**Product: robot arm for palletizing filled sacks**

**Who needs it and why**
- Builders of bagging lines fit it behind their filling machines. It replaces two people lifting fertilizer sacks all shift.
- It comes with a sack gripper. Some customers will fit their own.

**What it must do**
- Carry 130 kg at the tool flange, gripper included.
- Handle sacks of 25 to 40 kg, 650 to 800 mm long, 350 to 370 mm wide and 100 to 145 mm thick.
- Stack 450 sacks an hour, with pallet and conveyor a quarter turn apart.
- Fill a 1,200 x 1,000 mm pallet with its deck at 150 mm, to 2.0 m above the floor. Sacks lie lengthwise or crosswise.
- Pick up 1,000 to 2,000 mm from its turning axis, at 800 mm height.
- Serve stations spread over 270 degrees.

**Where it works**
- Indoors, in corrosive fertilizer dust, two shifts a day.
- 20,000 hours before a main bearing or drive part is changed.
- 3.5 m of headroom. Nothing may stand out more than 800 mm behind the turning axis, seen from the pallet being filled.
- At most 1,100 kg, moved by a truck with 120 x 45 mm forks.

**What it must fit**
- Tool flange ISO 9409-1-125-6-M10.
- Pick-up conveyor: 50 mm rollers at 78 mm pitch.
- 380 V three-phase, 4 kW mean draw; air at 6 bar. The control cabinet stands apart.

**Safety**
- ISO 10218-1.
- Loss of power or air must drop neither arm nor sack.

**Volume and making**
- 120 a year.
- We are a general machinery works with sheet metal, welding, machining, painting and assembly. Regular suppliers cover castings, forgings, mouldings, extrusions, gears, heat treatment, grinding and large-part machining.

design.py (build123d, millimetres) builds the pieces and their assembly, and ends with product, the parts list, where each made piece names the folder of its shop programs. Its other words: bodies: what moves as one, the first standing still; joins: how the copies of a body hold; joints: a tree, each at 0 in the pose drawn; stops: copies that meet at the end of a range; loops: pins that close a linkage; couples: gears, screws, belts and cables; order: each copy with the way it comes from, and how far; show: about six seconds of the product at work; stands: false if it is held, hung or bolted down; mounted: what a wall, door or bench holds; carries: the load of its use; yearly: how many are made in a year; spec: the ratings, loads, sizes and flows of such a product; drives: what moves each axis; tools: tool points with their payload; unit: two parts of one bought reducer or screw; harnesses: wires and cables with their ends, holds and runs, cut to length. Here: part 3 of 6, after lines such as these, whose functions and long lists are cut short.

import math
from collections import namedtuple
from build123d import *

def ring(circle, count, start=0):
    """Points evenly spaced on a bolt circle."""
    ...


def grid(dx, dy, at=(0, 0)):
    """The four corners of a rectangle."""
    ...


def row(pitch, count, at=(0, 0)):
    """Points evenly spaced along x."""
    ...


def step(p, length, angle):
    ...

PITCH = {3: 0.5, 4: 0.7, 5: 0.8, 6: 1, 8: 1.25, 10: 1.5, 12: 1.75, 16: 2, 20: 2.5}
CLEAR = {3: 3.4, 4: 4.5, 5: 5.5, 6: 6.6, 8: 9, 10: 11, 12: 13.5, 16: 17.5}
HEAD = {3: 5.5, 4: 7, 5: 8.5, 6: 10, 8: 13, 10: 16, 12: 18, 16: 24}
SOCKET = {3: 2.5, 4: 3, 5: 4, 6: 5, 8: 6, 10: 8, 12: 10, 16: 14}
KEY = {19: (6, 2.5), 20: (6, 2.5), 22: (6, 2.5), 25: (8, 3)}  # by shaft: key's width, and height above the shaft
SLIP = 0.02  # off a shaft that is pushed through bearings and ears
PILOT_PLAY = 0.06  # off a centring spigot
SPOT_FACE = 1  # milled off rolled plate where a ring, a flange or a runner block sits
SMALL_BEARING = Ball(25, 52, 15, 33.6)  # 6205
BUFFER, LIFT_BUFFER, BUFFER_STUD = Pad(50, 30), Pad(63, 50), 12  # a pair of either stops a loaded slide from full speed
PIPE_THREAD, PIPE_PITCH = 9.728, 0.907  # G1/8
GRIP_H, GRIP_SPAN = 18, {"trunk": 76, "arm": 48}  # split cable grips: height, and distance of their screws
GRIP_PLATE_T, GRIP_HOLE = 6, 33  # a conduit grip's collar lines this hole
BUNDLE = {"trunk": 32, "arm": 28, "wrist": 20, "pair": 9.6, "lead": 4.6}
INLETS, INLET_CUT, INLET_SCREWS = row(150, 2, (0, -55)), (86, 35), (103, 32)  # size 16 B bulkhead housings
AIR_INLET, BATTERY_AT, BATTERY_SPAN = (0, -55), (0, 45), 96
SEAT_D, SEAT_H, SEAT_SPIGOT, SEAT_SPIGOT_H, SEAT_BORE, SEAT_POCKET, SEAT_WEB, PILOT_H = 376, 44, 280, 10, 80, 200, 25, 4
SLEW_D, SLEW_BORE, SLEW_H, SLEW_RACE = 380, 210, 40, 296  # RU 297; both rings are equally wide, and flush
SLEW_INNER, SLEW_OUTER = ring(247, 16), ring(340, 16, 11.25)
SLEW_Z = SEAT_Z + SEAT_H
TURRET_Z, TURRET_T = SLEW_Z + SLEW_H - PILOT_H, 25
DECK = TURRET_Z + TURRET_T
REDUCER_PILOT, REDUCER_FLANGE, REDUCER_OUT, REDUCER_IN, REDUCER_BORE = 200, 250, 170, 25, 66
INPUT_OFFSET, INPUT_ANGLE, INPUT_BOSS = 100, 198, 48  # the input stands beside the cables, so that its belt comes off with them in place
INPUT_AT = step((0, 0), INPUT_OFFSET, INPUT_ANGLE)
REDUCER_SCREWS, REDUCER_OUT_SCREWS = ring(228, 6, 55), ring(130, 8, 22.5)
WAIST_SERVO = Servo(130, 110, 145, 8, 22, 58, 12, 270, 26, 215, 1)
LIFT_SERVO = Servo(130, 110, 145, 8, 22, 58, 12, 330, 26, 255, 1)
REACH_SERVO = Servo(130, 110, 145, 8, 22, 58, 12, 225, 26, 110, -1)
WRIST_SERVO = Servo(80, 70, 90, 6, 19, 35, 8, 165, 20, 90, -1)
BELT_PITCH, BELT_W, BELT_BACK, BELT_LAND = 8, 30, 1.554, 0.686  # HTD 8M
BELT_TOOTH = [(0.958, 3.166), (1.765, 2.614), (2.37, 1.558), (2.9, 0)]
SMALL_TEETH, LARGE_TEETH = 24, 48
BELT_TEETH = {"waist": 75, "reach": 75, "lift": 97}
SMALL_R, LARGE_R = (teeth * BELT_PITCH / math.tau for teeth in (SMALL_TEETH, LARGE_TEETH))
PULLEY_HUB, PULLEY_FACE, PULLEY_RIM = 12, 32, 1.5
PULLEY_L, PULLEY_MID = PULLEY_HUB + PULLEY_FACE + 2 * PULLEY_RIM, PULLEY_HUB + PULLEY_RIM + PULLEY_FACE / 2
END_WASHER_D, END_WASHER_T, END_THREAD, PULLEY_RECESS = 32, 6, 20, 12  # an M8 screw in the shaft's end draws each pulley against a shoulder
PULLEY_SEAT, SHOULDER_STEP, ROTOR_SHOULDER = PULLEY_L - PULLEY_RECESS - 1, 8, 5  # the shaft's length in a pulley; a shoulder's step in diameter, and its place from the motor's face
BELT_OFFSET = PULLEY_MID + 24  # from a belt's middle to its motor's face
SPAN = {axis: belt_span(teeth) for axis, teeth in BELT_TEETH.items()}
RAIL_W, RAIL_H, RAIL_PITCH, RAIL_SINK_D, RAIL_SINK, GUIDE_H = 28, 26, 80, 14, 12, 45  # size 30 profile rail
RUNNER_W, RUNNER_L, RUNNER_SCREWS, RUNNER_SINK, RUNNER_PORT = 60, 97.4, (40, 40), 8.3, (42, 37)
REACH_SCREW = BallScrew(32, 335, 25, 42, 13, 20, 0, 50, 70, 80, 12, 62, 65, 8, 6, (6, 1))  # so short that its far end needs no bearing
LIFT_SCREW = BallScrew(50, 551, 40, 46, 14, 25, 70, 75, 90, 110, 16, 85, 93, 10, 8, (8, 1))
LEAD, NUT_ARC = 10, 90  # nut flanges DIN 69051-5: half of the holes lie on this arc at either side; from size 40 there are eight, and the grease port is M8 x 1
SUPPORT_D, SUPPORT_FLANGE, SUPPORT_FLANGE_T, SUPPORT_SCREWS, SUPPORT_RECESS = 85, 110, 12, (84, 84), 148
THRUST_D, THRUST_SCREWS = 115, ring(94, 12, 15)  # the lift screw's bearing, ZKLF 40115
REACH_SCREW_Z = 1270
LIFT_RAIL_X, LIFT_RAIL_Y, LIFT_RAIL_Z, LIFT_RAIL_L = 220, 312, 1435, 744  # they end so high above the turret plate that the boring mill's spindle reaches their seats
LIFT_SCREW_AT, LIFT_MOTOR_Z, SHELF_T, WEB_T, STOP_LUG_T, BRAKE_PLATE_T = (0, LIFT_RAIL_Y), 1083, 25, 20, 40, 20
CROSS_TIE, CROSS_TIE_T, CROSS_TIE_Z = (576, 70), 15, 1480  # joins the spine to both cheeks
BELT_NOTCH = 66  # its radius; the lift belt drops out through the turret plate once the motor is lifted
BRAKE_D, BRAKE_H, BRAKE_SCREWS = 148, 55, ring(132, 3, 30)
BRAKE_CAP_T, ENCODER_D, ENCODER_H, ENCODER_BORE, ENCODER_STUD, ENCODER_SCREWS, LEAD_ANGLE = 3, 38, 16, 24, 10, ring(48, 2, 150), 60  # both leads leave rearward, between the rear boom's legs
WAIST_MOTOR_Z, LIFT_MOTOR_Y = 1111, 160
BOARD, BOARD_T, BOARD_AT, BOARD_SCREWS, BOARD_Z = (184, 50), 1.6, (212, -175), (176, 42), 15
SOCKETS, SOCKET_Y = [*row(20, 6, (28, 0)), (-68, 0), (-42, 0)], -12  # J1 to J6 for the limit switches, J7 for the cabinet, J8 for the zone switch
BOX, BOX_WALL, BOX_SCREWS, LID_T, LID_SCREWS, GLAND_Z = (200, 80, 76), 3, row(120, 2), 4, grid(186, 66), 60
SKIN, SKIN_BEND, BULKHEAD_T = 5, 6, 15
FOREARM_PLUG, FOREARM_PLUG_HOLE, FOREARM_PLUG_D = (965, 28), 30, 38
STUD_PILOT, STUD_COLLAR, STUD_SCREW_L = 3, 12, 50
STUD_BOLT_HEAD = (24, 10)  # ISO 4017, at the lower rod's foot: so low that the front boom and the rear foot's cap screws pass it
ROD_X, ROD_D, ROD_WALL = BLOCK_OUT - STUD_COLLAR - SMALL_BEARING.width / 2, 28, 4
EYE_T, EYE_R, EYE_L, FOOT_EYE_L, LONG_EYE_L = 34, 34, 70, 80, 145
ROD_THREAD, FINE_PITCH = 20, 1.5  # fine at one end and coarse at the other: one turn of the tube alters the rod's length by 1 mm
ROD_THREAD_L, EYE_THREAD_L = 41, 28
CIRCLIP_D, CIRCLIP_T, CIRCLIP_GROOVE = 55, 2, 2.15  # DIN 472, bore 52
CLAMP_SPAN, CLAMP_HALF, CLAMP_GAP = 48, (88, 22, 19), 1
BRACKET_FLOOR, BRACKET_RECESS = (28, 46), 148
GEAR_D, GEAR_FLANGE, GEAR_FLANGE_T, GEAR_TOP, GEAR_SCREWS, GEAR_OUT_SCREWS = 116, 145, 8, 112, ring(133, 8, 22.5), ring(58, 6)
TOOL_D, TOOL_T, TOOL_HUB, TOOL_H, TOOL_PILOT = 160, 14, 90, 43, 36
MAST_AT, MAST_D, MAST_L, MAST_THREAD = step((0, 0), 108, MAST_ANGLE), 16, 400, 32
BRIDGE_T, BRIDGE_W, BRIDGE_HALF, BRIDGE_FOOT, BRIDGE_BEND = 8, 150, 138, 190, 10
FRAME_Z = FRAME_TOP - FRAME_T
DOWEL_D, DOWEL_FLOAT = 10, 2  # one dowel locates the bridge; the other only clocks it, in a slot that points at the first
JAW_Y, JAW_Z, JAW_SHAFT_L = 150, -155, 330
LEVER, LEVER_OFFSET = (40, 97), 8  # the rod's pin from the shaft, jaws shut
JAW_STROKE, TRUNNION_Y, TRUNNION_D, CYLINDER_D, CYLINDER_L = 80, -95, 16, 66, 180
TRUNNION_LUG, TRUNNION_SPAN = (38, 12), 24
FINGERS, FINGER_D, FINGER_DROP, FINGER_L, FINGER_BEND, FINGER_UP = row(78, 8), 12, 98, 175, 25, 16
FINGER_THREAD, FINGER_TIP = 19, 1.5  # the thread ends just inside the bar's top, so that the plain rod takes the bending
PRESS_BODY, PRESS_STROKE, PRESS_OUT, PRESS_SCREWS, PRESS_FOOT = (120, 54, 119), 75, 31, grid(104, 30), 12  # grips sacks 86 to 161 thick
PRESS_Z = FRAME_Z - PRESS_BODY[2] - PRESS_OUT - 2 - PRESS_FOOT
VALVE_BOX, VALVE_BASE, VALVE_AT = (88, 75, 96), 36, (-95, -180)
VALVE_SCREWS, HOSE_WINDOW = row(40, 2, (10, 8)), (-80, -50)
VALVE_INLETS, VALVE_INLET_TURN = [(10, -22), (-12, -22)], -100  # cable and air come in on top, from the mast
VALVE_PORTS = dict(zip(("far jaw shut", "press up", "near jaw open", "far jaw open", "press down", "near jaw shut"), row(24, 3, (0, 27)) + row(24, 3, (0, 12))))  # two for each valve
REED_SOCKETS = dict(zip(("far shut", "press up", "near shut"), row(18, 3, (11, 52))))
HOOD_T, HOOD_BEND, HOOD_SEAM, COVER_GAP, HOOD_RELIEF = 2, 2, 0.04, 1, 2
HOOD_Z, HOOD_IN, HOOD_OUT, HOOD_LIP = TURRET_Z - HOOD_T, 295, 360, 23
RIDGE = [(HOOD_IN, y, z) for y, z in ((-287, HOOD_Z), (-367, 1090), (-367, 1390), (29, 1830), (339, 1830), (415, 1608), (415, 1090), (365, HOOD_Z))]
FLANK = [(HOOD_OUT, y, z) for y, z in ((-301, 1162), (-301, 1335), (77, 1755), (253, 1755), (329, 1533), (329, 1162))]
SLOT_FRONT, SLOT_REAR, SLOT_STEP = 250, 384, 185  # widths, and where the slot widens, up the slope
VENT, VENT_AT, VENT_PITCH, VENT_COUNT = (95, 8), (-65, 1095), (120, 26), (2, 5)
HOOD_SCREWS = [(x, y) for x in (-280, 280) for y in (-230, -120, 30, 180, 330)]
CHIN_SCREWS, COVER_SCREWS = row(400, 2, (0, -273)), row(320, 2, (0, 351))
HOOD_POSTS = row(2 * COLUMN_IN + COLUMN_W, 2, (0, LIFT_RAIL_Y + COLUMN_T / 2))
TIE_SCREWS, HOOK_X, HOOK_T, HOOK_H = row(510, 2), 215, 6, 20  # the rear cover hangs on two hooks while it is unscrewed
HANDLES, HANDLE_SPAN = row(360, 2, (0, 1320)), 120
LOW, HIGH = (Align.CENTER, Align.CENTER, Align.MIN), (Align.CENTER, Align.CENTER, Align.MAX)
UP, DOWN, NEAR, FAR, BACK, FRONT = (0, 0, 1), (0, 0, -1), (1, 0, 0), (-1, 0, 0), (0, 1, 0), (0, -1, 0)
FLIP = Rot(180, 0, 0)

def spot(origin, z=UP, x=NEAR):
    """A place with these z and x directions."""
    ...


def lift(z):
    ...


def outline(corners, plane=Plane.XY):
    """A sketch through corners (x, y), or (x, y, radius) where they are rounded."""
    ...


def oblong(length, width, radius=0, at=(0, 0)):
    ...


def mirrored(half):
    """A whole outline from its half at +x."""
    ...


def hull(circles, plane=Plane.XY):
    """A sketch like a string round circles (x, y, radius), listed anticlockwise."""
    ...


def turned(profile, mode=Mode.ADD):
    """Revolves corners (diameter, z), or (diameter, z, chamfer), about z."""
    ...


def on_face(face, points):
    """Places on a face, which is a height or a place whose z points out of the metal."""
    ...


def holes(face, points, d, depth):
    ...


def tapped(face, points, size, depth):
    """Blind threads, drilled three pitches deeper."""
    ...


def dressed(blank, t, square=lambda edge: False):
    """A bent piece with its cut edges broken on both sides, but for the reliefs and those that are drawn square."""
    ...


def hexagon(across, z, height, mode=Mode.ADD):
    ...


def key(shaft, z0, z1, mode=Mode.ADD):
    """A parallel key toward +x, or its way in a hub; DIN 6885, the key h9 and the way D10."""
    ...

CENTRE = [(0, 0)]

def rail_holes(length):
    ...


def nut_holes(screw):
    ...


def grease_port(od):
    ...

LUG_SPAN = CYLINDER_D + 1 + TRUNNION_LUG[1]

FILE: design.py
def make_junction_board():
    with BuildPart() as board:
        extrude(oblong(*BOARD), BOARD_T)
        holes(BOARD_T, grid(*BOARD_SCREWS), 3.2, BOARD_T)
    return board.part


# ======== Hood: one faceted skin, parted into four folded panels
def hood_facets():
    """Each facet's outer corners, anticlockwise from outside."""
    def across(a, b):
        return [a, b, (-b[0], *b[1:]), (-a[0], *a[1:])]

    r, f = RIDGE, FLANK
    lip = [(HOOD_IN - HOOD_LIP, r[0][1] + HOOD_LIP, HOOD_Z), (HOOD_IN - HOOD_LIP, r[7][1] - HOOD_LIP, HOOD_Z)]
    names = "front lip", "chin", "front", "slope", "top", "nape", "rear", "heel", "rear lip"
    facets = {name: across(a, b) for name, a, b in zip(names, [lip[0], *r], [*r, lip[1]])}
    flank = {"side": f, "front bevel": [r[1], r[2], f[1], f[0]], "slope bevel": [r[2], r[3], f[2], f[1]], "top bevel": [r[3], r[4], f[3], f[2]], "nape bevel": [r[4], r[5], f[4], f[3]],
             "rear bevel": [r[5], r[6], f[5], f[4]], "skirt": [r[7], r[0], f[0], f[5]], "chin corner": [r[0], r[1], f[0]], "heel corner": [r[6], r[7], f[5]], "lip": [r[7], r[0], *lip]}
    for hand, sign in (("near", 1), ("far", -1)):
        facets |= {f"{hand} {name}": [(sign * x, y, z) for x, y, z in corners] for name, corners in flank.items()}
    return {name: corners if facing(corners).dot(Vector(corners[0]) - Vector(0, 0, REACH_SCREW_Z)) > 0 else corners[::-1] for name, corners in facets.items()}


def facing(corners):
    a, b, c = map(Vector, corners[:3])
    return (b - a).cross(c - b).normalized()


FACETS = hood_facets()
FACET_AT = {edge: name for name, corners in FACETS.items() for edge in zip(corners, corners[1:] + corners)}
COVER_FOLDS = [("rear", "nape"), ("rear", "heel"), ("heel", "rear lip")] + [fold for hand in ("near", "far") for fold in (("rear", f"{hand} rear bevel"), ("nape", f"{hand} nape bevel"), ("heel", f"{hand} heel corner"))]
COVER = {name for fold in COVER_FOLDS for name in fold}


def flat_of(name, folds):
    """The corners of what stays flat of a facet: it ends where a bend begins, or at a seam."""
    corners, normal, limits = FACETS[name], facing(FACETS[name]), []
    for a, b in zip(corners, corners[1:] + corners):
        other, inward = FACET_AT.get((b, a)), normal.cross(Vector(b) - Vector(a)).normalized()
        slope = math.tan(math.radians(normal.get_angle(facing(FACETS[other]))) / 2) if other else 0
        gap = COVER_GAP if (name in COVER) != (other in COVER) else HOOD_SEAM
        limits.append((inward, (HOOD_BEND + HOOD_T) * slope if (name, other) in folds or (other, name) in folds else HOOD_T * slope + gap / 2))
    flat = {}
    for corner, (u, du), (v, dv) in zip(corners, limits[-1:] + limits, limits):
        cos = u.dot(v)
        flat[corner] = Vector(corner) + (u * (du - dv * cos) + v * (dv - du * cos)) / (1 - cos * cos)
    return flat


def hood_panel(folds):
    """Facets joined by bends, each of which stops short of the corners as a relief."""
    flats = {name: flat_of(name, folds) for fold in folds for name in fold}
    with BuildPart() as panel:
        for name, flat in flats.items():
            extrude(Face(Wire.make_polygon(flat.values())), HOOD_T, -facing(FACETS[name]))
        for one, other in folds:
            normal, beyond = facing(FACETS[one]), facing(FACETS[other])
            along = normal.cross(beyond).normalized()
            a, b = sorted(set(FACETS[one]) & set(FACETS[other]), key=lambda corner: along.dot(Vector(corner)))
            root = flats[one][a]
            start = root + along * (max(0, along.dot(flats[other][a] - root)) + HOOD_RELIEF)
            end = root + along * (min(along.dot(flats[name][b] - root) for name in (one, other)) - HOOD_RELIEF)
            section = Face(Wire.make_polygon([start, end, end - normal * HOOD_T, start - normal * HOOD_T]))
            revolve(section, Axis(root - normal * (HOOD_BEND + HOOD_T), along), normal.get_angle(beyond))
    return panel.part


def inner_edge(edge):
    """The edges inside the hood are deburred too, but drawn square"""
    return all(facing(corners).dot(Vector(corners[0]) - edge @ 0.5) > HOOD_T / 4 for corners in FACETS.values())

def hood_front_blank():
    slope = Plane(origin=(0, *RIDGE[2][1:]), x_dir=NEAR, z_dir=Vector(RIDGE[3]) - Vector(RIDGE[2]))
    with BuildPart() as panel:
        add(hood_panel([("front", "chin"), ("chin", "front lip"), ("chin", "near chin corner"), ("chin", "far chin corner"), ("front", "slope"), ("slope", "top")]))
        with Locations((0, 0, RIDGE[2][2] - 5)):
            Box(SLOT_FRONT, 1000, 1000, align=LOW, mode=Mode.SUBTRACT)
        with Locations(slope.offset(SLOT_STEP)):
            Box(SLOT_REAR, 1000, 1000, align=LOW, mode=Mode.SUBTRACT)
        holes(TURRET_Z, CHIN_SCREWS, 7, HOOD_T)
        holes(RIDGE[3][2], HOOD_POSTS, 10, HOOD_T)
    return panel.part


def make_hood_front():
    return dressed(hood_front_blank(), HOOD_T, inner_edge)


def hood_side_blank(hand, sign):
    folds = [("side", "front bevel"), ("side", "slope bevel"), ("side", "top bevel"), ("side", "skirt"), ("skirt", "lip")]
    x = HOOD_IN + (HOOD_OUT - HOOD_IN) * (VENT_AT[1] - HOOD_Z) / (FLANK[0][2] - HOOD_Z)
    with BuildPart() as panel:
        add(hood_panel([(f"{hand} {a}", f"{hand} {b}") for a, b in folds]))
        with BuildSketch(Plane(origin=(sign * x, *VENT_AT), x_dir=BACK, z_dir=facing(FACETS[f"{hand} skirt"]))):
            with GridLocations(*VENT_PITCH, *VENT_COUNT):
                SlotOverall(*VENT)
        extrude(amount=2 * HOOD_T, both=True, mode=Mode.SUBTRACT)
        holes(TURRET_Z, HOOD_SCREWS, 7, HOOD_T)
    return panel.part


def make_hood_near_side():
    return dressed(hood_side_blank("near", 1), HOOD_T, inner_edge)


def make_hood_far_side():
    return dressed(hood_side_blank("far", -1), HOOD_T, inner_edge)


COVER_FACE, HANDLE_SCREWS = spot((0, RIDGE[5][1], 0), BACK, FAR), [p for handle in HANDLES for p in row(HANDLE_SPAN, 2, handle)]


def rear_cover_blank():
    tongue = BELT_NOTCH + 8
    with BuildPart() as panel:
        add(hood_panel(COVER_FOLDS))
        with Locations((0, 0, RIDGE[5][2] - 5)):
            Box(SLOT_REAR, 1000, 1000, align=LOW, mode=Mode.SUBTRACT)
        extrude(outline(mirrored([(tongue, LIFT_RAIL_Y - tongue, 40), (tongue, RIDGE[7][1] - HOOD_LIP / 2)]), Plane.XY.offset(HOOD_Z)), HOOD_T)  # shuts the belt's notch
        holes(TURRET_Z, COVER_SCREWS, 7, HOOD_T)
        holes(COVER_FACE * Pos(0, CROSS_TIE_Z), TIE_SCREWS, CLEAR[8], HOOD_T)
        holes(COVER_FACE, HANDLE_SCREWS, CLEAR[6], HOOD_T)
        for slot in row(2 * HOOK_X, 2, (0, CROSS_TIE_Z + (CROSS_TIE[1] + HOOK_H) / 2)):
            extrude(COVER_FACE * oblong(HOOK_T + 4, HOOK_H + 2, 1, slot), -HOOD_T, mode=Mode.SUBTRACT)
    return panel.part


def make_rear_cover():
    return dressed(rear_cover_blank(), HOOD_T, inner_edge)


# ======== Bought parts, to their catalogue sizes; a unit's balls, teeth and windings are left undrawn
RUN = 0.1  # on the diameter, between a unit's fixed and its moving part


def make_screw(size, length):
    with BuildPart() as screw:
        turned([(0, -length), (size, -length, 0.5), (size, 0), (HEAD[size], 0), (HEAD[size], size, size / 10), (0, size)])
        hexagon(SOCKET[size], size, -0.55 * size, Mode.SUBTRACT)
    return screw.part


def make_set_screw(length):
    with BuildPart() as screw:
        turned([(0, -length), (6, -length, 0.8), (6, 0), (0, 0)])
        hexagon(3, 0, -3.5, Mode.SUBTRACT)
    return screw.part


NIPPLE_THREAD, PLUG_L, PORT_DEPTH = 5.5, 6, 8


def make_grease_nipple(size):
    with BuildPart() as nipple:
        turned([(0, -NIPPLE_THREAD), (size, -NIPPLE_THREAD, 0.6), (size, 3), (4.9, 4.4), (4.9, 5.8), (6.5, 6.8), (6.5, 7.9), (3.2, 10.5), (0, 10.5)])
        with BuildSketch():
            RegularPolygon((size + 1) / 2, 6, major_radius=False, rotation=30)
        extrude(amount=3)
        holes(10.5, CENTRE, 2, 1)
        with Locations((0, 0, 9.6)):
            Sphere(0.9)  # the ball that closes it
        holes(3, CENTRE, 2.5, 3 + NIPPLE_THREAD)
    return nipple.part


def make_handle():
    (left, _), (right, _) = row(HANDLE_SPAN, 2)
    with BuildPart() as handle:
        with BuildLine(Plane.XZ):
            FilletPolyline((left, 0), (left, 45), (right, 45), (right, 0), radius=18)
        with BuildSketch(Plane((left, 0, 0))):
            Circle(6)
        sweep()
        holes(FLIP, row(HANDLE_SPAN, 2), 6, 12)
    return handle.part


def make_shoulder_screw():
    """ISO 7379, 12 x 16, about its shoulder."""
    with BuildPart() as screw:
        turned([(0, -16), (10, -16, 0.6), (10, 0), (11.96, 0), (11.96, 16), (18, 16), (18, 25, 1), (0, 25)])
        hexagon(6, 25, -5, Mode.SUBTRACT)
    return screw.part


def make_nut(size, across, height):
    with BuildPart() as nut:
        hexagon(across, 0, height)
        turned([(size, 0), (1.2 * across, 0, across / 10 - 0.1), (1.2 * across, height, across / 10 - 0.1), (size, height)], Mode.INTERSECT)
    return nut.part


def make_stud_bolt():
    across, height = STUD_BOLT_HEAD
    with BuildPart() as bolt:
        add(make_nut(16, across, height))
        turned([(0, -STUD_SCREW_L), (16, -STUD_SCREW_L, 0.5), (16, height), (0, height)])
    return bolt.part


def make_ring(od, bore, length):
    """A washer, a bush or a spring pin; without a bore, a dowel."""
    with BuildPart() as plain:
        turned([(bore, 0), (od, 0, 0.3), (od, length, 0.3), (bore, length)])
    return plain.part


def make_tool_dowel():
    """By the thread in its free end it is pulled out, for a gripper that has no hole for it."""
    length = BRIDGE_T + TOOL_T
    with BuildPart() as dowel:
        turned([(0, 0), (DOWEL_D, 0, 0.3), (DOWEL_D, length, 0.3), (0, length)])
        tapped(FLIP, CENTRE, 6, 10)
    return dowel.part


def make_circlip():
    with BuildPart() as clip:
        Cylinder(CIRCLIP_D / 2, CIRCLIP_T, align=LOW)
        holes(CIRCLIP_T, [(1, 0)], CIRCLIP_D - 7.4, CIRCLIP_T)
        extrude(oblong(20, 14, at=(CIRCLIP_D / 2, 0)), CIRCLIP_T, mode=Mode.SUBTRACT)
    return clip.part


GLAND_SEATS = [spot((x, BOX[1] / 2, GLAND_Z), BACK) for x, _ in SOCKETS]


def make_junction_box():
    length, width, height = BOX
    with BuildPart() as box:
        extrude(oblong(length, width, 6), height)
        extrude(lift(BOX_WALL) * oblong(length - 2 * BOX_WALL, width - 2 * BOX_WALL, 3), height, mode=Mode.SUBTRACT)
        for points, top, size in ((LID_SCREWS, height, 4), (grid(*BOARD_SCREWS), BOARD_Z, 3)):
            with Locations(*points):
                Cylinder(2 * size - 3, top, align=LOW)
            holes(top, points, size, 10)
        holes(BOX_WALL, BOX_SCREWS, CLEAR[6], BOX_WALL)
        for seat in GLAND_SEATS:
            holes(seat, CENTRE, 12, BOX_WALL)
    return box.part


def make_junction_lid():
    with BuildPart() as lid:
        extrude(oblong(*BOX[:2], 6), LID_T)
        holes(LID_T, LID_SCREWS, CLEAR[4], LID_T)
    return lid.part


def make_blanking_plug():
    """Its slit skirt snaps in behind the skin."""
    skirt, end = FOREARM_PLUG_HOLE - 0.2, -SKIN - 3
    with BuildPart() as plug:
        turned([(0, end), (skirt - 1, end), (FOREARM_PLUG_HOLE + 1, -SKIN), (skirt, -SKIN), (skirt, 0), (FOREARM_PLUG_D, 0), (FOREARM_PLUG_D, 3, 2), (0, 3)])
        holes(0, CENTRE, skirt - 2.4, -end)
        for size in ((FOREARM_PLUG_D, 6), (6, FOREARM_PLUG_D)):
            extrude(oblong(*size), end, mode=Mode.SUBTRACT)
    return plug.part


def race(d, z, size):
    """Corners, rising, of the vee by which two rings hold each other."""
    return [(d, z - abs(size)), (d + 2 * size, z), (d, z + abs(size))]


def make_outer_ring(b):
    with BuildPart() as outer:
        turned([(b.od, 0, 0.6), (b.land + RUN, 0), *race(b.land + RUN, b.width / 2, -1.5), (b.land + RUN, b.width), (b.od, b.width, 0.6)])
    return outer.part


def make_inner_ring(b):
    with BuildPart() as inner:
        turned([(b.bore, 0, 0.6), (b.land, 0), *race(b.land, b.width / 2, -1.5), (b.land, b.width), (b.bore, b.width, 0.6)])
    return inner.part


def raceway(b, z):
    return b.track + 2 * z * math.tan(math.radians(b.angle))


def make_cup(b):
    with BuildPart() as cup:
        turned([(raceway(b, 0), 0), (b.od, 0, 1), (b.od, b.cup), (raceway(b, b.cup), b.cup)])
    return cup.part


def make_cone(b):
    """A taper roller bearing's inner ring with its cage of rollers."""
    front, low, high, rib = b.width - b.cone, 4, b.width - 3.5, (b.bore + b.track) / 2
    with BuildPart() as cone:
        turned([(b.bore, front), (rib, front), (rib, low), (raceway(b, low) - RUN / 2, low), (raceway(b, high) - RUN / 2, high), (rib + 6, high), (rib + 6, b.width), (b.bore, b.width, 1)])
    return cone.part


def make_seal(s):
    """Its lip points up, out of the hub: it keeps dust out, and lets spent grease past."""
    top = s.width
    with BuildPart() as seal:
        turned([(s.od - 4, top), (s.od, top), (s.od, 0, 0.5), (s.bore + 2, 0), (s.bore, top - 2.5), (s.bore, top - 1.5), (s.bore + 5, top - 1), (s.bore + 6, 2), (s.od - 4, 2)])
    return seal.part


def make_slewing_inner_ring():
    with BuildPart() as inner:
        turned([(SLEW_BORE, 0, 1), (SLEW_RACE, 0), *race(SLEW_RACE, SLEW_H / 2, 9), (SLEW_RACE, SLEW_H), (SLEW_BORE, SLEW_H, 1)])
        holes(SLEW_H, SLEW_INNER, 12, SLEW_H)
    return inner.part


SLEW_PORT = Rot(0, 0, 90) * lift(SLEW_H / 2) * grease_port(SLEW_D - PILOT_PLAY)


def make_slewing_outer_ring():
    pilot = SLEW_D - PILOT_PLAY
    with BuildPart() as outer:
        turned([(pilot, 0, 1), (SLEW_RACE + RUN, 0), *race(SLEW_RACE + RUN, SLEW_H / 2, 9), (SLEW_RACE + RUN, SLEW_H), (pilot, SLEW_H, 1)])
        holes(SLEW_H, SLEW_OUTER, 12, SLEW_H)
        holes(SLEW_PORT, CENTRE, 6, PORT_DEPTH)
    return outer.part


REDUCER_SEAT, REDUCER_FLANGE_T, REDUCER_OUT_H, REDUCER_H = DECK - SPOT_FACE - SLEW_Z, 20, 70, 95
INPUT_SHOULDER = WAIST_MOTOR_Z - BELT_OFFSET + PULLEY_MID - PULLEY_L - SLEW_Z
INPUT_TOP = INPUT_SHOULDER + PULLEY_L - 1


def input_shaft(play=0):
    d = REDUCER_IN + SHOULDER_STEP + play
    with BuildPart() as shaft:
        turned([(0, REDUCER_OUT_H + 3), (d, REDUCER_OUT_H + 3), *race(d, 83, 2), (d, INPUT_SHOULDER), (REDUCER_IN, INPUT_SHOULDER), (REDUCER_IN, INPUT_TOP, 1), (0, INPUT_TOP)])
    return shaft.part


def make_waist_reducer_case():
    top, pilot = REDUCER_SEAT + REDUCER_FLANGE_T, REDUCER_PILOT - PILOT_PLAY
    with BuildPart() as case:
        turned([(REDUCER_OUT + RUN, 10), *race(REDUCER_OUT + RUN, 40, 6), (REDUCER_OUT + RUN, REDUCER_OUT_H + 1), (REDUCER_BORE, REDUCER_OUT_H + 1), (REDUCER_BORE, REDUCER_H, 1),
                (190, REDUCER_H, 3), (190, top), (REDUCER_FLANGE, top, 1), (REDUCER_FLANGE, REDUCER_SEAT), (pilot, REDUCER_SEAT), (pilot, 10, 1)])
        with Locations((*INPUT_AT, top)):
            Cylinder(INPUT_BOSS / 2, REDUCER_H - top, align=LOW)
        add(Pos(*INPUT_AT) * input_shaft(RUN), mode=Mode.SUBTRACT)
        holes(top, REDUCER_SCREWS, CLEAR[12], REDUCER_FLANGE_T)
    return case.part


def make_waist_reducer_output():
    d = REDUCER_OUT - SLIP
    with BuildPart() as output:
        turned([(REDUCER_BORE, 0, 2), (d, 0, 1), *race(d, 40, 6), (d, REDUCER_OUT_H), (REDUCER_BORE, REDUCER_OUT_H)])
        holes(FLIP, REDUCER_OUT_SCREWS, 12, 24)
    return output.part


def make_waist_reducer_input():
    with BuildPart() as shaft:
        add(input_shaft())
        key(REDUCER_IN, INPUT_TOP - 42, INPUT_TOP - 2)
        holes(INPUT_TOP, CENTRE, 8, END_THREAD)
    return shaft.part


def servo_sockets(m):
    """The mouths of the power and the encoder socket."""
    return [(x, m.frame / 2 + m.plug / 2 + 4, -m.mouth) for x, _ in row(m.plug + 8, 2)]


def rotor_profile(m, play):
    drum, end, d, collar = 0.55 * m.frame + 10 * play, 0.75 * m.length + play, m.shaft + play, m.shaft + SHOULDER_STEP + play
    return [(0, -end - 20), (d, -end - 20), (d, -end), (drum, -end), (drum, -25 + play), (collar, -25 + play), (collar, ROTOR_SHOULDER), (d, ROTOR_SHOULDER), (d, m.shaft_l, 1), (0, m.shaft_l)]


def make_servo(m):
    """Stator housing with its brake, encoder cap and two angled sockets."""
    body = m.length - 30
    with BuildPart() as motor:
        extrude(oblong(m.frame, m.frame, 8), -body)
        holes(-m.flange, grid(m.frame, m.frame), m.frame * math.sqrt(2) - m.circle + HEAD[m.screw] + 5, body)
        holes(0, ring(m.circle, 4, 45), CLEAR[m.screw], m.flange)
        turned([(0, -m.length), (0.8 * m.frame, -m.length, 4), (0.8 * m.frame, -body), (0, -body)])
        turned([(0, 0), (m.spigot - SLIP, 0), (m.spigot - SLIP, PILOT_H, 0.5), (0, PILOT_H)])
        for x, y, z in servo_sockets(m):
            with Locations((x, y, z - 13 * m.facing)):
                Cylinder(m.plug / 2, 26)
                Box(m.plug - 4, m.plug, 20, align=(Align.CENTER, Align.MAX, Align.CENTER))
        turned(rotor_profile(m, RUN), Mode.SUBTRACT)
    return motor.part


def make_rotor(m):
    with BuildPart() as rotor:
        turned(rotor_profile(m, 0))
        key(m.shaft, 10, m.shaft_l - 2)
        holes(m.shaft_l, CENTRE, m.screw, END_THREAD)  # centre thread DIN 332
    return rotor.part


def make_pulley(teeth, bore, collar, recess):
    """The small ones have rims that guide the belt. collar: by how much the hub is longer, to reach its shoulder; recess: for the end washer."""
    tips = teeth * BELT_PITCH / math.tau - BELT_LAND
    groove = [(-3.1, 0), (-2.5, 1.7), (-1.9, 2.8), (-1, 3.4), (1, 3.4), (1.9, 2.8), (2.5, 1.7), (3.1, 0)]
    with BuildPart() as pulley:
        with Locations(lift(-collar)):
            Cylinder(bore / 2 + PULLEY_HUB, collar + PULLEY_HUB, align=LOW)
        extrude(outline([step((0, 0), tips - depth, 360 * (k + along / BELT_PITCH) / teeth) for k in range(teeth) for along, depth in groove], Plane.XY.offset(PULLEY_HUB)), PULLEY_L - PULLEY_HUB)
        if teeth == SMALL_TEETH:
            with Locations((0, 0, PULLEY_HUB), (0, 0, PULLEY_L - PULLEY_RIM)):
                Cylinder(tips + 4, PULLEY_RIM, align=LOW)
        holes(PULLEY_L, CENTRE, bore, collar + PULLEY_L)
        key(bore, -collar, PULLEY_L, Mode.SUBTRACT)
        if recess:
            holes(PULLEY_L, CENTRE, END_WASHER_D + 2, recess)
    return pulley.part


def on_belt(span, s, out=0):
    """The point s along the pitch line, clockwise from where the belt leaves the small pulley, and out beyond it."""
    lean = math.asin((LARGE_R - SMALL_R) / span)
    run, wrap, top = span * math.cos(lean), LARGE_R * (math.pi + 2 * lean), 90 + math.degrees(lean)
    if s < run:
        return step(step((0, 0), SMALL_R + out, top), s, top - 90)
    if s < run + wrap:
        return step((span, 0), LARGE_R + out, top - math.degrees((s - run) / LARGE_R))
    if s < 2 * run + wrap:
        return step(step((span, 0), LARGE_R + out, -top), s - run - wrap, -top - 90)
    return step((0, 0), SMALL_R + out, -top - math.degrees((s - 2 * run - wrap) / SMALL_R))


def make_belt(axis):
    tooth = [(-along, depth) for along, depth in reversed(BELT_TOOTH)] + BELT_TOOTH
    with BuildPart() as belt:
        with BuildSketch():
            add(hull([(0, 0, SMALL_R + BELT_BACK), (SPAN[axis], 0, LARGE_R + BELT_BACK)]))
            add(outline([on_belt(SPAN[axis], (k + 0.5) * BELT_PITCH + along, -BELT_LAND - depth) for k in range(BELT_TEETH[axis]) for along, depth in tooth]), mode=Mode.SUBTRACT)
        extrude(amount=BELT_W)
    return belt.part


def rail_section(play=0):
    wide, waist = RAIL_W / 2 + play, 10.25 + play
    return outline(mirrored([(wide, 0), (wide, 11.7), (waist, 15), (waist, 17.7), (wide, 20.8), (wide, RAIL_H + play)]), Plane.YZ)


def make_rail(length):
    with BuildPart() as rail:
        extrude(rail_section(), length / 2, both=True)
        holes(RAIL_H, rail_holes(length), CLEAR[8], RAIL_H)
        holes(RAIL_H, rail_holes(length), RAIL_SINK_D, RAIL_SINK)
    return rail.part


RUNNER_PORTS = [spot((x, 1 - RUNNER_W / 2, RUNNER_PORT[1]), FRONT) for x, _ in row(2 * RUNNER_PORT[0], 2)]  # for grease, in the side of each end cap


def make_runner_block():
    with BuildPart() as block:
        with Locations((0, 0, 6)):
            Box(70, RUNNER_W, GUIDE_H - 6, align=LOW)
            Box(RUNNER_L, RUNNER_W - 2, GUIDE_H - 8, align=LOW)  # end caps with wipers
        extrude(rail_section(RUN), RUNNER_L, both=True, mode=Mode.SUBTRACT)
        holes(GUIDE_H, grid(*RUNNER_SCREWS), 8, 10)
        for port in RUNNER_PORTS:
            holes(port, CENTRE, 6, PORT_DEPTH)
    return block.part


KEY_L, PULLEY_KEY, BRAKE_KEY = 25, 30, 26  # where the keys begin, from the lock nut and from the ball thread


def neck(s):
    return s.support + s.lock


def make_ball_screw(s):
    """About the shoulder that seats on its fixed bearing."""
    end, top, journal = -neck(s) - PULLEY_SEAT, s.length + s.tail, SMALL_BEARING.bore
    tail = [(s.d, s.length - 3, 0.5), (32, s.length - 3), (32, s.length), (journal, s.length), (journal, top, 1)] if s.tail else [(s.d, top, 1)]
    with BuildPart() as screw:
        turned([(0, end), (s.drive, end, 1), (s.drive, -neck(s)), (s.journal, -neck(s), 0.5), (s.journal, 0), (s.d, 0, 0.5), *tail, (0, top)])
        add(lift(-neck(s) - PULLEY_KEY) * make_key(s.drive), mode=Mode.SUBTRACT)
        holes(lift(end) * FLIP, CENTRE, 8, END_THREAD)
        if s.tail:
            add(lift(s.length + BRAKE_KEY) * make_key(journal), mode=Mode.SUBTRACT)
            holes(top, CENTRE, 6, ENCODER_STUD + 2)
    return screw.part


def make_key(shaft):
    width, height = KEY[shaft]
    with BuildPart() as parallel:
        extrude(oblong(2 * height + 1, width, at=(shaft / 2 - 0.5, 0)), KEY_L)
    return parallel.part


def nut_port(s):
    return Pos(0, (s.d + s.flat) / 4, s.flange_t)


def make_ball_nut(s):
    """About its flange's seat; the body lies below."""
    with BuildPart() as nut:
        turned([(s.d + RUN, s.flange_t - s.nut_l), (s.nut - SLIP, s.flange_t - s.nut_l, 1), (s.nut - SLIP, 0), (s.flange, 0), (s.flange, s.flange_t), (s.d + RUN, s.flange_t)])
        Box(s.flange, s.flat, 2 * s.nut_l, mode=Mode.INTERSECT)
        holes(s.flange_t, nut_holes(s), CLEAR[s.screw], s.flange_t)
        holes(nut_port(s), CENTRE, s.port[0], PORT_DEPTH)
    return nut.part


def support_race(s, bore, play=0):
    land = s.journal + 18 + play
    return [(bore, -s.support), (land, -s.support), *race(land, -s.support / 2, 9), (land, 0), (bore, 0)]


def make_reach_support_housing():
    seat, pilot = SUPPORT_FLANGE_T - REACH_SCREW.support, SUPPORT_D - SLIP
    with BuildPart() as housing:
        extrude(lift(seat) * oblong(SUPPORT_FLANGE, SUPPORT_FLANGE, 12), -SUPPORT_FLANGE_T)
        turned([(0, seat), (pilot, seat), (pilot, -1, 1), (0, -1)])
        turned(support_race(REACH_SCREW, 0, RUN), Mode.SUBTRACT)
        holes(seat, grid(*SUPPORT_SCREWS), CLEAR[10], SUPPORT_FLANGE_T)
    return housing.part


def make_lift_support_housing():
    low, pilot = -LIFT_SCREW.support, THRUST_D - SLIP
    with BuildPart() as housing:
        turned([(0, low), (pilot, low, 1), (pilot, 0, 1), (0, 0)])
        turned(support_race(LIFT_SCREW, 0, RUN), Mode.SUBTRACT)
        holes(0, THRUST_SCREWS, CLEAR[8], LIFT_SCREW.support)
    return housing.part


def make_support_bearing(s):
    with BuildPart() as inner:
        turned(support_race(s, s.journal))
    return inner.part


def make_brake_body():
    with BuildPart() as brake:
        turned([(54, 0), (BRAKE_D, 0, 1), (BRAKE_D, BRAKE_H, 2), (54, BRAKE_H), (54, 19.05), (118, 19.05), (118, 8.95), (54, 8.95)])
        holes(BRAKE_H, BRAKE_SCREWS, CLEAR[6], BRAKE_H)
    return brake.part


def make_brake_disc():
    with BuildPart() as disc:
        turned([(25, 5), (42, 5), (42, 9), (115, 9), (115, 19), (42, 19), (42, 32), (25, 32)])
        key(25, 5, 32, Mode.SUBTRACT)
    return disc.part


ENCODER_RISE = BRAKE_PLATE_T + BRAKE_H + BRAKE_CAP_T - LIFT_SCREW.tail  # from the lift screw's end to the encoder's face


def make_screw_encoder():
    with BuildPart() as housing:
        extrude(hull([(*p, 6) for p in ENCODER_SCREWS]), 3)
        turned([(0, 0), (ENCODER_D, 0), (ENCODER_D, ENCODER_H, 1), (0, ENCODER_H)])
        holes(FLIP, CENTRE, ENCODER_BORE, 7)
        holes(3, ENCODER_SCREWS, CLEAR[3], 3)
    return housing.part


def make_encoder_rotor():
    """About its seat on the screw's end; its disc runs 1 under the encoder's coils."""
    with BuildPart() as rotor:
        turned([(0, -ENCODER_STUD), (6, -ENCODER_STUD, 0.5), (6, ENCODER_RISE + 3), (ENCODER_BORE - 3, ENCODER_RISE + 3), (ENCODER_BORE - 3, ENCODER_RISE + 6), (0, ENCODER_RISE + 6)])
        hexagon(13, 0, ENCODER_RISE + 3)
    return rotor.part


def make_buffer_stud(pad):
    with BuildPart() as stud:
        turned([(0, -BUFFER_STUD), (10, -BUFFER_STUD, 0.5), (10, 0), (pad.d, 0), (pad.d, 2), (0, 2)])
    return stud.part


def make_buffer(pad):
    with BuildPart() as block:
        turned([(0, 2), (pad.d, 2), (pad.d, pad.height, 2), (0, pad.height)])
    return block.part


def make_cable_grip(kind):
    with BuildPart() as grip:
        extrude(hull([(-GRIP_SPAN[kind] / 2, 0, 8), (0, -1, BUNDLE[kind] / 2 + 7), (GRIP_SPAN[kind] / 2, 0, 8), (0, 1, BUNDLE[kind] / 2 + 7)]), GRIP_H)
        if kind == "arm":
            Cylinder(GRIP_HOLE / 2 - 0.25, GRIP_PLATE_T + 1, align=HIGH)
        holes(GRIP_H, CENTRE, BUNDLE[kind], 2 * GRIP_H)
        holes(GRIP_H, row(GRIP_SPAN[kind], 2), CLEAR[6], GRIP_H)
    return grip.part


def clip_eye(kind):
    """Where the bundle lies in a P-clip, from its screw; it runs along y."""
    return BUNDLE[kind] / 2 + 9, 0, BUNDLE[kind] / 2 + 2


def make_clip(kind):
    with BuildPart() as clip:
        extrude(oblong(clip_eye(kind)[0] + 7, 14, at=((clip_eye(kind)[0] - 7) / 2, 0)), 2)
        with Locations(spot(clip_eye(kind), BACK)):
            Cylinder(BUNDLE[kind] / 2 + 1.8, 14)
            Cylinder(BUNDLE[kind] / 2 + 0.1, 14, mode=Mode.SUBTRACT)
        holes(2, CENTRE, CLEAR[6], 2)
    return clip.part


def make_clamp_half():
    """Half of a twin pipe clamp, DIN 3015-3: the rod lies along y, the conduit beside it."""
    with BuildPart() as half:
        with Locations((CLAMP_SPAN / 2, 0, CLAMP_GAP / 2)):
            Box(*CLAMP_HALF, align=LOW)
        chamfer(half.edges().filter_by(Axis.Y).group_by(Axis.Z)[-1], 9)
        for x, d in ((0, ROD_D), (CLAMP_SPAN, BUNDLE["arm"])):
            holes(spot((x, CLAMP_HALF[1], 0), BACK), CENTRE, d, 2 * CLAMP_HALF[1])
        holes(2 * CLAMP_HALF[2], [(CLAMP_SPAN / 2, 0)], CLEAR[8], 2 * CLAMP_HALF[2])
    return half.part


def make_inlet():
    with BuildPart() as housing:
        extrude(oblong(113, 44, 4), 4)
        extrude(oblong(93, 43, 4), 29)
        extrude(lift(10) * oblong(84, 34, 2), 19, mode=Mode.SUBTRACT)
        extrude(oblong(INLET_CUT[0] - 2, INLET_CUT[1] - 1, 3), -12)
        holes(4, grid(*INLET_SCREWS), CLEAR[4], 4)
    return housing.part


AIR_INLET_H = 16


def make_air_inlet():
    with BuildPart() as fitting:
        hexagon(19, 0, 6)
        turned([(0, -20), (16, -20, 0.5), (16, AIR_INLET_H, 1), (0, AIR_INLET_H)])
        holes(AIR_INLET_H, CENTRE, 8, 36)
        holes(AIR_INLET_H, CENTRE, PIPE_THREAD, PORT_DEPTH)
    return fitting.part


def make_dump_valve():
    with BuildPart() as valve:
        hexagon(14, 0, 6)
        turned([(0, -6), (PIPE_THREAD, -6, 0.5), (PIPE_THREAD, 6), (13, 6), (13, 14), (25, 14, 1), (25, 38, 1), (15, 38), (15, 54, 1), (0, 54)])
        holes(54, CENTRE, 6, 60)
        holes(54, CENTRE, 8, 16)
    return valve.part


def make_battery_box():
    with BuildPart() as box:
        extrude(oblong(BATTERY_SPAN + 14, 60, 5), 3)
        extrude(oblong(BATTERY_SPAN - 14, 60, 5), 32)
        holes(3, row(BATTERY_SPAN, 2), CLEAR[4], 3)
    return box.part


def make_wrist_reducer_case():
    seat, pilot = BRACKET_FLOOR[0], GEAR_D - PILOT_PLAY
    with BuildPart() as case:
        turned([(80 + RUN, 3), *race(80 + RUN, 22, 6), (80 + RUN, 61), (36 + RUN, 61), *race(36 + RUN, 85, 4), (36 + RUN, GEAR_TOP - 5), (WRIST_SERVO.spigot, GEAR_TOP - 5), (WRIST_SERVO.spigot, GEAR_TOP),
                (pilot, GEAR_TOP, 2), (pilot, seat), (GEAR_FLANGE, seat), (GEAR_FLANGE, seat - GEAR_FLANGE_T), (110, seat - GEAR_FLANGE_T), (110, 3, 1)])
        holes(seat, GEAR_SCREWS, CLEAR[6], GEAR_FLANGE_T)
        holes(GEAR_TOP, ring(WRIST_SERVO.circle, 4, 45), 6, 15)
    return case.part


def make_wrist_reducer_output():
    with BuildPart() as output:
        turned([(0, 5), (TOOL_PILOT, 5), (TOOL_PILOT, -1, 0.5), (80, -1, 0.5), *race(80, 22, 6), (80, 61 - RUN), (0, 61 - RUN)])
        holes(lift(-1) * FLIP, GEAR_OUT_SCREWS, 8, 16)
    return output.part


def make_wrist_reducer_sun():
    top, floor = GEAR_TOP - 6, GEAR_TOP - WRIST_SERVO.shaft_l
    with BuildPart() as sun:
        turned([(0, 61), (36, 61), *race(36, 85, 4), (36, top), (WRIST_SERVO.shaft, top), (WRIST_SERVO.shaft, floor), (0, floor)])
        key(WRIST_SERVO.shaft, floor, top, Mode.SUBTRACT)
    return sun.part


TOOL_Z = -1 - TOOL_H
CYLINDER_PORTS = [spot((CYLINDER_D / 2, 0, CYLINDER_L / 2 - 12), NEAR, DOWN), spot((0, -CYLINDER_D / 2, 12 - CYLINDER_L / 2), FRONT)]  # one in each end cap
PISTON_Z, PISTON_T, CYLINDER_EYE = 65, 20, JAW_Y + LEVER[0] - TRUNNION_Y


def make_jaw_cylinder():
    """About its trunnions; the rod leaves toward +z."""
    end = CYLINDER_L / 2
    with BuildPart() as barrel:
        turned([(0, -end), (CYLINDER_D, -end, 2), (CYLINDER_D, 24 - end), (56, 24 - end), (56, end - 24), (CYLINDER_D, end - 24), (CYLINDER_D, end, 2), (0, end)])
        extrude(oblong(CYLINDER_D, CYLINDER_D, 20), 14, both=True)
        Cylinder((TRUNNION_D - 0.05) / 2, LUG_SPAN + TRUNNION_LUG[1], rotation=(0, 90, 0))
        with Locations(*CYLINDER_PORTS):
            Cylinder(8, 6, align=HIGH)
        holes(PISTON_Z, CENTRE, 50, JAW_STROKE + PISTON_T)
        holes(end, CENTRE, 20 + RUN, end)
        holes(lift(-end) * FLIP, ring(48, 4, 45), 7, 5)
        for port in CYLINDER_PORTS:
            holes(port, CENTRE, PIPE_THREAD, 7)
    return barrel.part


def make_jaw_piston():
    with BuildPart() as rod:
        turned([(0, PISTON_Z - PISTON_T), (50 - RUN, PISTON_Z - PISTON_T), (50 - RUN, PISTON_Z), (20, PISTON_Z), (20, CYLINDER_EYE - 42, 2), (0, CYLINDER_EYE - 42)])
        extrude(hull([(0, CYLINDER_EYE, 15), (0, CYLINDER_EYE - 50, 6)], Plane.YZ), LEVER_OFFSET - 0.5, both=True)
        holes(spot((LEVER_OFFSET, 0, CYLINDER_EYE), NEAR, BACK), CENTRE, 12, 2 * LEVER_OFFSET)
    return rod.part


PRESS_PORTS = [spot((0, -PRESS_BODY[1] / 2, z), FRONT) for z in (-45, -105)]
PRESS_GUIDES = row(68, 2)


def make_press_cylinder():
    height = PRESS_BODY[2]
    with BuildPart() as body:
        extrude(oblong(*PRESS_BODY[:2], 4), -height)
        holes(-15, CENTRE, 40, PRESS_STROKE + PISTON_T)
        holes(-15, CENTRE, 16 + RUN, height)
        holes(0, PRESS_GUIDES, 20 + RUN, height)
        holes(0, PRESS_SCREWS, 8, 18)
        for port in PRESS_PORTS:
            holes(port, CENTRE, PIPE_THREAD, 6.5)
    return body.part


def make_press_slide():
    foot, crown = PRESS_Z - FRAME_Z, -15 - PRESS_OUT
    with BuildPart() as slide:
        extrude(lift(foot) * oblong(*PRESS_BODY[:2], 4), PRESS_FOOT)
        turned([(0, foot), (16, foot), (16, crown - PISTON_T), (40 - RUN, crown - PISTON_T), (40 - RUN, crown), (0, crown)])
        with Locations(*on_face(foot, PRESS_GUIDES)):
            Cylinder(10, PRESS_BODY[2] + PRESS_FOOT, align=LOW)
        holes(foot + PRESS_FOOT, PRESS_SCREWS, 6, PRESS_FOOT)
    return slide.part


ELBOW_MOUTH, PILOT_MOUTH = (20, 0, 12), (20, 0, 22)


def push_in(mouth, hose):
    with Locations(spot(mouth, NEAR, BACK)):
        Cylinder(hose / 2 + 2.5, 25, align=HIGH)
    holes(spot(mouth, NEAR, BACK), CENTRE, hose, 22)


def make_hose_elbow(hose):
    with BuildPart() as elbow:
        hexagon(12, 0, 5)
        turned([(0, -6), (PIPE_THREAD, -6, 0.5), (PIPE_THREAD, 19, 2), (0, 19)])
        push_in(ELBOW_MOUTH, hose)
        holes(ELBOW_MOUTH[2], CENTRE, 4, 18)
    return elbow.part


def make_hose_tee():
    """A double swivel elbow: its second mouth feeds a pilot hose."""
    with BuildPart() as tee:
        hexagon(14, 0, 5)
        turned([(0, -6), (PIPE_THREAD, -6, 0.5), (PIPE_THREAD, 5), (13, 5), (13, 27.5, 0.5), (0, 27.5)])
        push_in(ELBOW_MOUTH, 6)
        push_in(PILOT_MOUTH, 4.1)
        holes(PILOT_MOUTH[2], CENTRE, 3.5, 28)
    return tee.part


def make_check_valve():
    """The button on top lets the trapped air out."""
    with BuildPart() as valve:
        hexagon(14, 0, 5)
        turned([(0, -6), (PIPE_THREAD, -6, 0.5), (PIPE_THREAD, 5), (13, 5), (13, 27.5, 0.5), (7, 27.5), (7, 29), (0, 29)])
        push_in(ELBOW_MOUTH, 6)
        push_in(PILOT_MOUTH, 4.1)
        holes(ELBOW_MOUTH[2], CENTRE, 4, 18)
    return valve.part


def make_valve_plug():
    with BuildPart() as plug:
        hexagon(15, 0, 4)
        turned([(0, -6), (12, -6, 0.5), (12, 20, 2), (0, 20)])
        push_in(ELBOW_MOUTH, 6)
    return plug.part


def make_hand_socket():
    with BuildPart() as body:
        hexagon(19, 0, 6)
        turned([(0, -20), (16, -20, 0.5), (16, AIR_INLET_H, 1), (0, AIR_INLET_H)])
        holes(lift(-20) * FLIP, CENTRE, 12, 10)
        turned([(0, -20), (8, -20), (8, -10), (0, -10)])
    return body.part


def make_cable_gland():
    with BuildPart() as gland:
        hexagon(15, 0, 4)
        turned([(0, -6), (12, -6, 0.5), (12, 6), (15, 6), (15, 18, 3), (0, 18)])
        holes(18, CENTRE, BUNDLE["lead"] + 0.2, 24)
    return gland.part

PORT_FACE, SOCKET_FACE = (spot((0, VALVE_BOX[1] / 2 + y, 0), BACK, FAR) for y in (-1, 3))  # the mouths of the push-in ports and of the M8 sockets


def make_valve_manifold():
    with BuildPart() as base:
        extrude(oblong(VALVE_BOX[0] - 6, VALVE_BOX[1] - 6, 3), VALVE_BASE)
        holes(FLIP, [(x, -y) for x, y in VALVE_SCREWS], 6, 14)
        with Locations(*on_face(PORT_FACE, VALVE_PORTS.values())):
            Cylinder(5.5, 3, align=HIGH)
        holes(PORT_FACE, VALVE_PORTS.values(), 6, 16)
    return base.part


VALVE_TOP = VALVE_BASE + VALVE_BOX[2]


def make_valve_box():
    with BuildPart() as box:
        with Locations((0, 0, VALVE_BASE)):
            Box(*VALVE_BOX, align=LOW)
        fillet(box.edges().filter_by_position(Axis.Z, VALVE_BASE + 1, 200), 5)
        with Locations(*on_face(SOCKET_FACE, REED_SOCKETS.values())):
            Cylinder(5, 4, align=HIGH)
        holes(SOCKET_FACE, REED_SOCKETS.values(), 8, 7)
        for point, thread in zip(VALVE_INLETS, (12, PIPE_THREAD)):
            holes(VALVE_TOP, [point], thread, PORT_DEPTH)
    return box.part


# ======== The parts list
PIECES, PLACES, BODIES, JOINS = {}, {}, {"pedestal": []}, []
RED, BLACK, GREY = "#d0342f paint", "#17181a paint", "#3a3a36 paint"
S235, S355, C45, ALLOY, ALUMINIUM, STAINLESS = "mild steel S235", "structural steel S355", "steel C45", "alloy steel 42CrMo4", "aluminium 6061-T6", "stainless steel 304"


def made(material, finish, *names):
    for name in names:
        PIECES[name] = {"folder": name.lower().replace(" ", "_"), "material": material, "finish": finish}


def bought(sold_as, material, finish, grams, **more):
    """grams: by each piece of the unit."""
    for name, mass in grams.items():
        PIECES[name] = {"bought": sold_as, "material": material, "finish": finish, "grams": mass, **more}


def at(place, *point):
    return [round(v, 3) for v in (place * Pos(*(point or (0, 0, 0)))).position]


def way(place, direction=UP):
    return [round(v, 6) for v in (place * Pos(*direction)).position - place.position]


def threads(name, size, face, points, depth, pitch=None, male=False):
    PIECES[name].setdefault("threads", []).extend({"male": male, "d": size, "pitch": pitch or PITCH[size], "from": at(p), "to": at(p, 0, 0, -depth)} for p in on_face(face, points))


made(S235, BLACK, "Floor plate", "Pedestal shell", "Hatch shell", "Gusset", "Top band", "Top plate", "Cable bar", "Connector plate", "Service cover", "Turret plate", "Side wall", "Rail bed", "Front wall", "Column", "Cheek",
     "Grip plate", "Screw shelf", "Shelf web", "Spine", "Cross tie", "Cover hook", "Hood post", "Lift post", "Lift plate", "Lift lug", "Nut shelf", "Link bar", "Bridge", "Fork pocket", "Zone cam", "Far column", "Wall tie")
made(S355, BLACK, "Turntable seat", "Stop block", "Striker boss", "Tail plate", "Stop lug")
made(S235, "zinc steel", "Waist post", "Seat plate", "Conduit tab", "Jaw lever", "Brake cap")
made(S355, "zinc steel", "Striker")
made(S235, "blackened steel", "Motor plate", "Lift motor plate", "Reach plate", "Nut block", "Shaft block", "Sleeve block", "Rod post", "Brake plate", "Trunnion lug", "Plug plate")
made(ALLOY, "blackened steel", "Mast")
made(S235, RED, "Front boom face", "Rear boom face", "Front boom side", "Rear boom side", "Foot bulkhead", "Front bulkhead", "Rear bulkhead", "Fork ear", "Locating ear", "Foot ear", "Rear leg", "Locating leg",
     "Fork web", "Triangle", "Bearing retainer", "Rod eye", "Foot eye", "Wrist eye", "Swing arm")
made(S235, GREY, "Forearm side", "Forearm back", "Forearm belly", "Lower rod", "Upper rod")
made(S355, GREY, "Pivot hub", "Wrist hub", "Fine threaded end", "Coarse threaded end")
made(S355, RED, "Triangle hub")
made(C45, "bright steel", "Seal ring", "Distance sleeve", "Ear sleeve", "Foot sleeve", "Foot shim", "Wrist sleeve", "Triangle sleeve", "Jaw spacer", "Elbow collar", "Waist shim", "End washer")
made(C45, RED, "Pivot cap", "Locating cap", "Wrist cap", "Wrist flange")
made(C45, "zinc steel", "Tool plate", "Jaw shaft")
made(ALLOY, "bright steel", "Pivot pin", "Foot shaft", "Elbow shaft", "Wrist pin", "Rod stud")
made(ALUMINIUM, "anodised aluminium", "Hollow shaft", "Gripper frame", "Jaw block", "Finger bar")
made(ALUMINIUM, "#5a1616 paint", "Mast ring")
made("aluminium A356", "#dc4a30 paint", "Wrist bracket")  # in temper T6; the foundry's heat treatment is no step of its own
made(STAINLESS, "stainless steel", "Side guard", "Press plate", "Belt guard", "Finger collar")
made("stainless steel 420", "stainless steel", "Finger")
made("steel DC01", RED, "Hood front", "Hood near side", "Hood far side", "Rear cover")
made("FR4", "green", "Junction board")
threads("Finger", FINGER_D, FINGER_UP, CENTRE, FINGER_THREAD, male=True)
threads("Mast", MAST_D, FLIP, CENTRE, MAST_THREAD, male=True)
EYES = {"Rod eye": (EYE_L, "Fine"), "Foot eye": (FOOT_EYE_L, "Coarse"), "Wrist eye": (LONG_EYE_L, "Coarse")}
ROD_PITCHES = {"Fine": FINE_PITCH, "Coarse": PITCH[ROD_THREAD]}
for grade, pitch in ROD_PITCHES.items():
    threads(f"{grade} threaded end", ROD_THREAD, FLIP, CENTRE, ROD_THREAD_L, pitch, male=True)
for name, (length, grade) in EYES.items():
    threads(name, ROD_THREAD, spot((length, 0, EYE_T / 2), NEAR, UP), CENTRE, EYE_THREAD_L, ROD_PITCHES[grade])

SERVOS = {"Waist": (WAIST_SERVO, "3 kW, 9.55 N m", 15000), "Reach": (REACH_SERVO, "2 kW, 6.4 N m", 11000), "Lift": (LIFT_SERVO, "4.7 kW, 15 N m", 20000), "Wrist": (WRIST_SERVO, "0.75 kW, 2.4 N m", 3800)}
for axis, (servo, rating, mass) in SERVOS.items():
    bought(f"AC servo motor {rating}, 3000 rpm, 400 V, frame {servo.frame}, with 24 V brake and multi-turn absolute encoder, which also reports its thermistor", "steel", "black paint", {f"{axis} motor": 0.75 * mass, f"{axis} rotor": 0.25 * mass})
    PIECES[f"{axis} rotor"]["finish"] = "bright steel"
    threads(f"{axis} rotor", servo.screw, servo.shaft_l, CENTRE, END_THREAD)
for axis, teeth in BELT_TEETH.items():
    bought(f"timing belt round-tooth 8 mm, 30 wide, endless, {teeth * BELT_PITCH} long, {teeth} teeth", "rubber", "black rubber", {f"{axis.title()} belt": round(1.15 * teeth)}, flexible=True)
PULLEYS = {"Motor pulley": (SMALL_TEETH, WAIST_SERVO.shaft, BELT_OFFSET - PULLEY_MID - ROTOR_SHOULDER, PULLEY_RECESS), "Waist pulley": (LARGE_TEETH, REDUCER_IN, 0, 0),
           "Reach pulley": (LARGE_TEETH, REACH_SCREW.drive, 0, PULLEY_RECESS), "Lift pulley": (LARGE_TEETH, LIFT_SCREW.drive, 0, PULLEY_RECESS)}
for (name, (teeth, bore, collar, recess)), mass in zip(PULLEYS.items(), (840, 1700, 2750, 2750)):
    bought(f"timing pulley HTD 8M, {teeth} teeth, 30 mm belt, bore {bore}, keyway, hub {PULLEY_HUB + collar:g} long" + ", counterbored" * bool(recess), "steel", "blackened steel", {name: mass})
SCREWS = {"Reach": (REACH_SCREW, 33, (2300, 800, 80)), "Lift": (LIFT_SCREW, 95, (8700, 2100, 160))}  # dynamic rating in kN; grams of screw, nut and lock nut
for axis, (screw, rating, masses) in SCREWS.items():
    bought(f"ball screw and nut {screw.d} x {LEAD} with wipers, {rating} kN, thread {screw.length} long", "bearing steel", "bright steel", dict(zip((f"{axis} ball screw", f"{axis} ball nut"), masses)))
    bought(f"self-locking bearing nut M{screw.journal} x 1.5", "steel", "blackened steel", {f"{axis} lock nut": masses[2]})
    threads(f"{axis} ball screw", screw.journal, 3 - screw.support, CENTRE, screw.lock + 3, 1.5, male=True)
    threads(f"{axis} lock nut", screw.journal, screw.lock, CENTRE, screw.lock, 1.5)
    threads(f"{axis} ball nut", screw.port[0], nut_port(screw), CENTRE, PORT_DEPTH, screw.port[1])
    threads(f"{axis} ball screw", 8, lift(-neck(screw) - PULLEY_SEAT) * FLIP, CENTRE, END_THREAD)
threads("Lift ball screw", 6, LIFT_SCREW.length + LIFT_SCREW.tail, CENTRE, ENCODER_STUD + 2)
bought("flanged screw support with paired angular contact bearings, bore 25", "bearing steel", "blackened steel", {"Reach support housing": 1600, "Reach support bearing": 400})
bought("screw support, sealed axial angular contact bearing ZKLF 40115, 40 x 115 x 46, 72 kN", "bearing steel", "ground steel", {"Lift support housing": 2200, "Lift support bearing": 600})
bought("profile rail and carriage 30, standard, 38.7 kN, rail cut to length", "bearing steel", "ground steel", {"Reach rail": 1910, "Lift rail": 3170, "Runner block": 880})
bought("cap C8 for the screw holes of a profile rail 30", "POM", "black plastic", {"Rail cap": 0.7})
threads("Runner block", 8, GUIDE_H, grid(*RUNNER_SCREWS), 10)
for port in RUNNER_PORTS:
    threads("Runner block", 6, port, CENTRE, PORT_DEPTH)
bought("slewing ring, crossed roller bearing 210 x 380 x 40, sealed, static 281 kN", "bearing steel", "blackened steel", {"Slewing inner ring": 9800, "Slewing outer ring": 11500})
threads("Slewing inner ring", 12, FLIP, SLEW_INNER, SLEW_H)
threads("Slewing outer ring", 12, SLEW_H, SLEW_OUTER, SLEW_H)
threads("Slewing outer ring", 6, SLEW_PORT, CENTRE, PORT_DEPTH)
bought("hollow cycloidal reducer 75:1 with offset input shaft, sealed, 1176 N m rated, 2940 peak", "steel", "grey steel", {"Waist reducer case": 11500, "Waist reducer output": 9500, "Waist reducer input": 330})
threads("Waist reducer output", 12, FLIP, REDUCER_OUT_SCREWS, 24)
threads("Waist reducer input", 8, INPUT_TOP, CENTRE, END_THREAD)
bought("flange planetary reducer 70:1 with crossed roller output bearing, sealed, 230 N m rated", "steel", "grey steel", {"Wrist reducer case": 3600, "Wrist reducer output": 2000, "Wrist reducer sun": 300})
threads("Wrist reducer case", 6, GEAR_TOP, ring(WRIST_SERVO.circle, 4, 45), 15)
threads("Wrist reducer output", 8, lift(-1) * FLIP, GEAR_OUT_SCREWS, 16)
bought("grease nipple M6, DIN 71412 A, straight", "steel", "zinc steel", {"Grease nipple": 3.1})
threads("Grease nipple", 6, 0, CENTRE, NIPPLE_THREAD, male=True)
bought("grease nipple M8 x 1, DIN 71412 A, straight", "steel", "zinc steel", {"Large grease nipple": 4.8})
threads("Large grease nipple", LIFT_SCREW.port[0], 0, CENTRE, NIPPLE_THREAD, LIFT_SCREW.port[1], male=True)
bought("bow handle 120, 12 round, threads M6", "aluminium", "black paint", {"Handle": 58})
threads("Handle", 6, FLIP, row(HANDLE_SPAN, 2), 12)
bought("spring-applied brake 32 N m, 24 V, bore 25, 148 x 55, with dust ring", "steel", "zinc steel", {"Brake body": 3800, "Brake disc": 415})
bought("bearingless inductive encoder 38, single-turn, serial, 5 V, IP67, with lead", "aluminium", "anodised aluminium", {"Screw encoder": 45})
bought("encoder target with stud M6", "stainless steel", "stainless steel", {"Encoder rotor": 22})
threads("Encoder rotor", 6, 0, CENTRE, ENCODER_STUD, male=True)
bought("parallel key DIN 6885 B 8 x 7 x 25", "steel", "bright steel", {"Large key": 11})
bought("parallel key DIN 6885 B 6 x 6 x 25", "steel", "bright steel", {"Small key": 7})
bought("taper roller bearing 30210, 50 x 90 x 21.75", "bearing steel 100Cr6", "ground steel", {"Pivot bearing outer ring": 178, "Pivot bearing inner ring": 362})
bought("taper roller bearing 30206, 30 x 62 x 17.25", "bearing steel 100Cr6", "ground steel", {"Wrist bearing outer ring": 76, "Wrist bearing inner ring": 154})
bought("dowel pin ISO 8735 10 x 22, hardened, with pull-out thread M6", "steel", "ground steel", {"Tool dowel": 11})
bought("ball bearing 6205-2RS, 25 x 52 x 15", "bearing steel 100Cr6", "ground steel", {"Ball bearing outer ring": 90, "Ball bearing inner ring": 40})
bought("ball bearing 6008-2RS, 40 x 68 x 15", "bearing steel 100Cr6", "ground steel", {"Triangle bearing outer ring": 120, "Triangle bearing inner ring": 70})
bought("shaft seal DIN 3760 A 70 x 90 x 10", "rubber NBR", "black rubber", {"Pivot seal": 35})
bought("shaft seal DIN 3760 A 40 x 62 x 7", "rubber NBR", "black rubber", {"Wrist seal": 18})
bought("internal circlip DIN 472 52 x 2", "spring steel", "blackened steel", {"Circlip": 8}, flexible=True)
for name, pad, masses in (("Buffer", BUFFER, (66, 38)), ("Lift buffer", LIFT_BUFFER, (180, 56))):
    bought(f"polyurethane buffer {pad.d} x {pad.height}, 90 Shore A, stud M10", "TPU", "black rubber", {name: masses[0], f"{name} stud": masses[1]})
    PIECES[f"{name} stud"] |= {"material": "steel", "finish": "zinc steel"}
    threads(f"{name} stud", 10, 0, CENTRE, BUFFER_STUD, male=True)
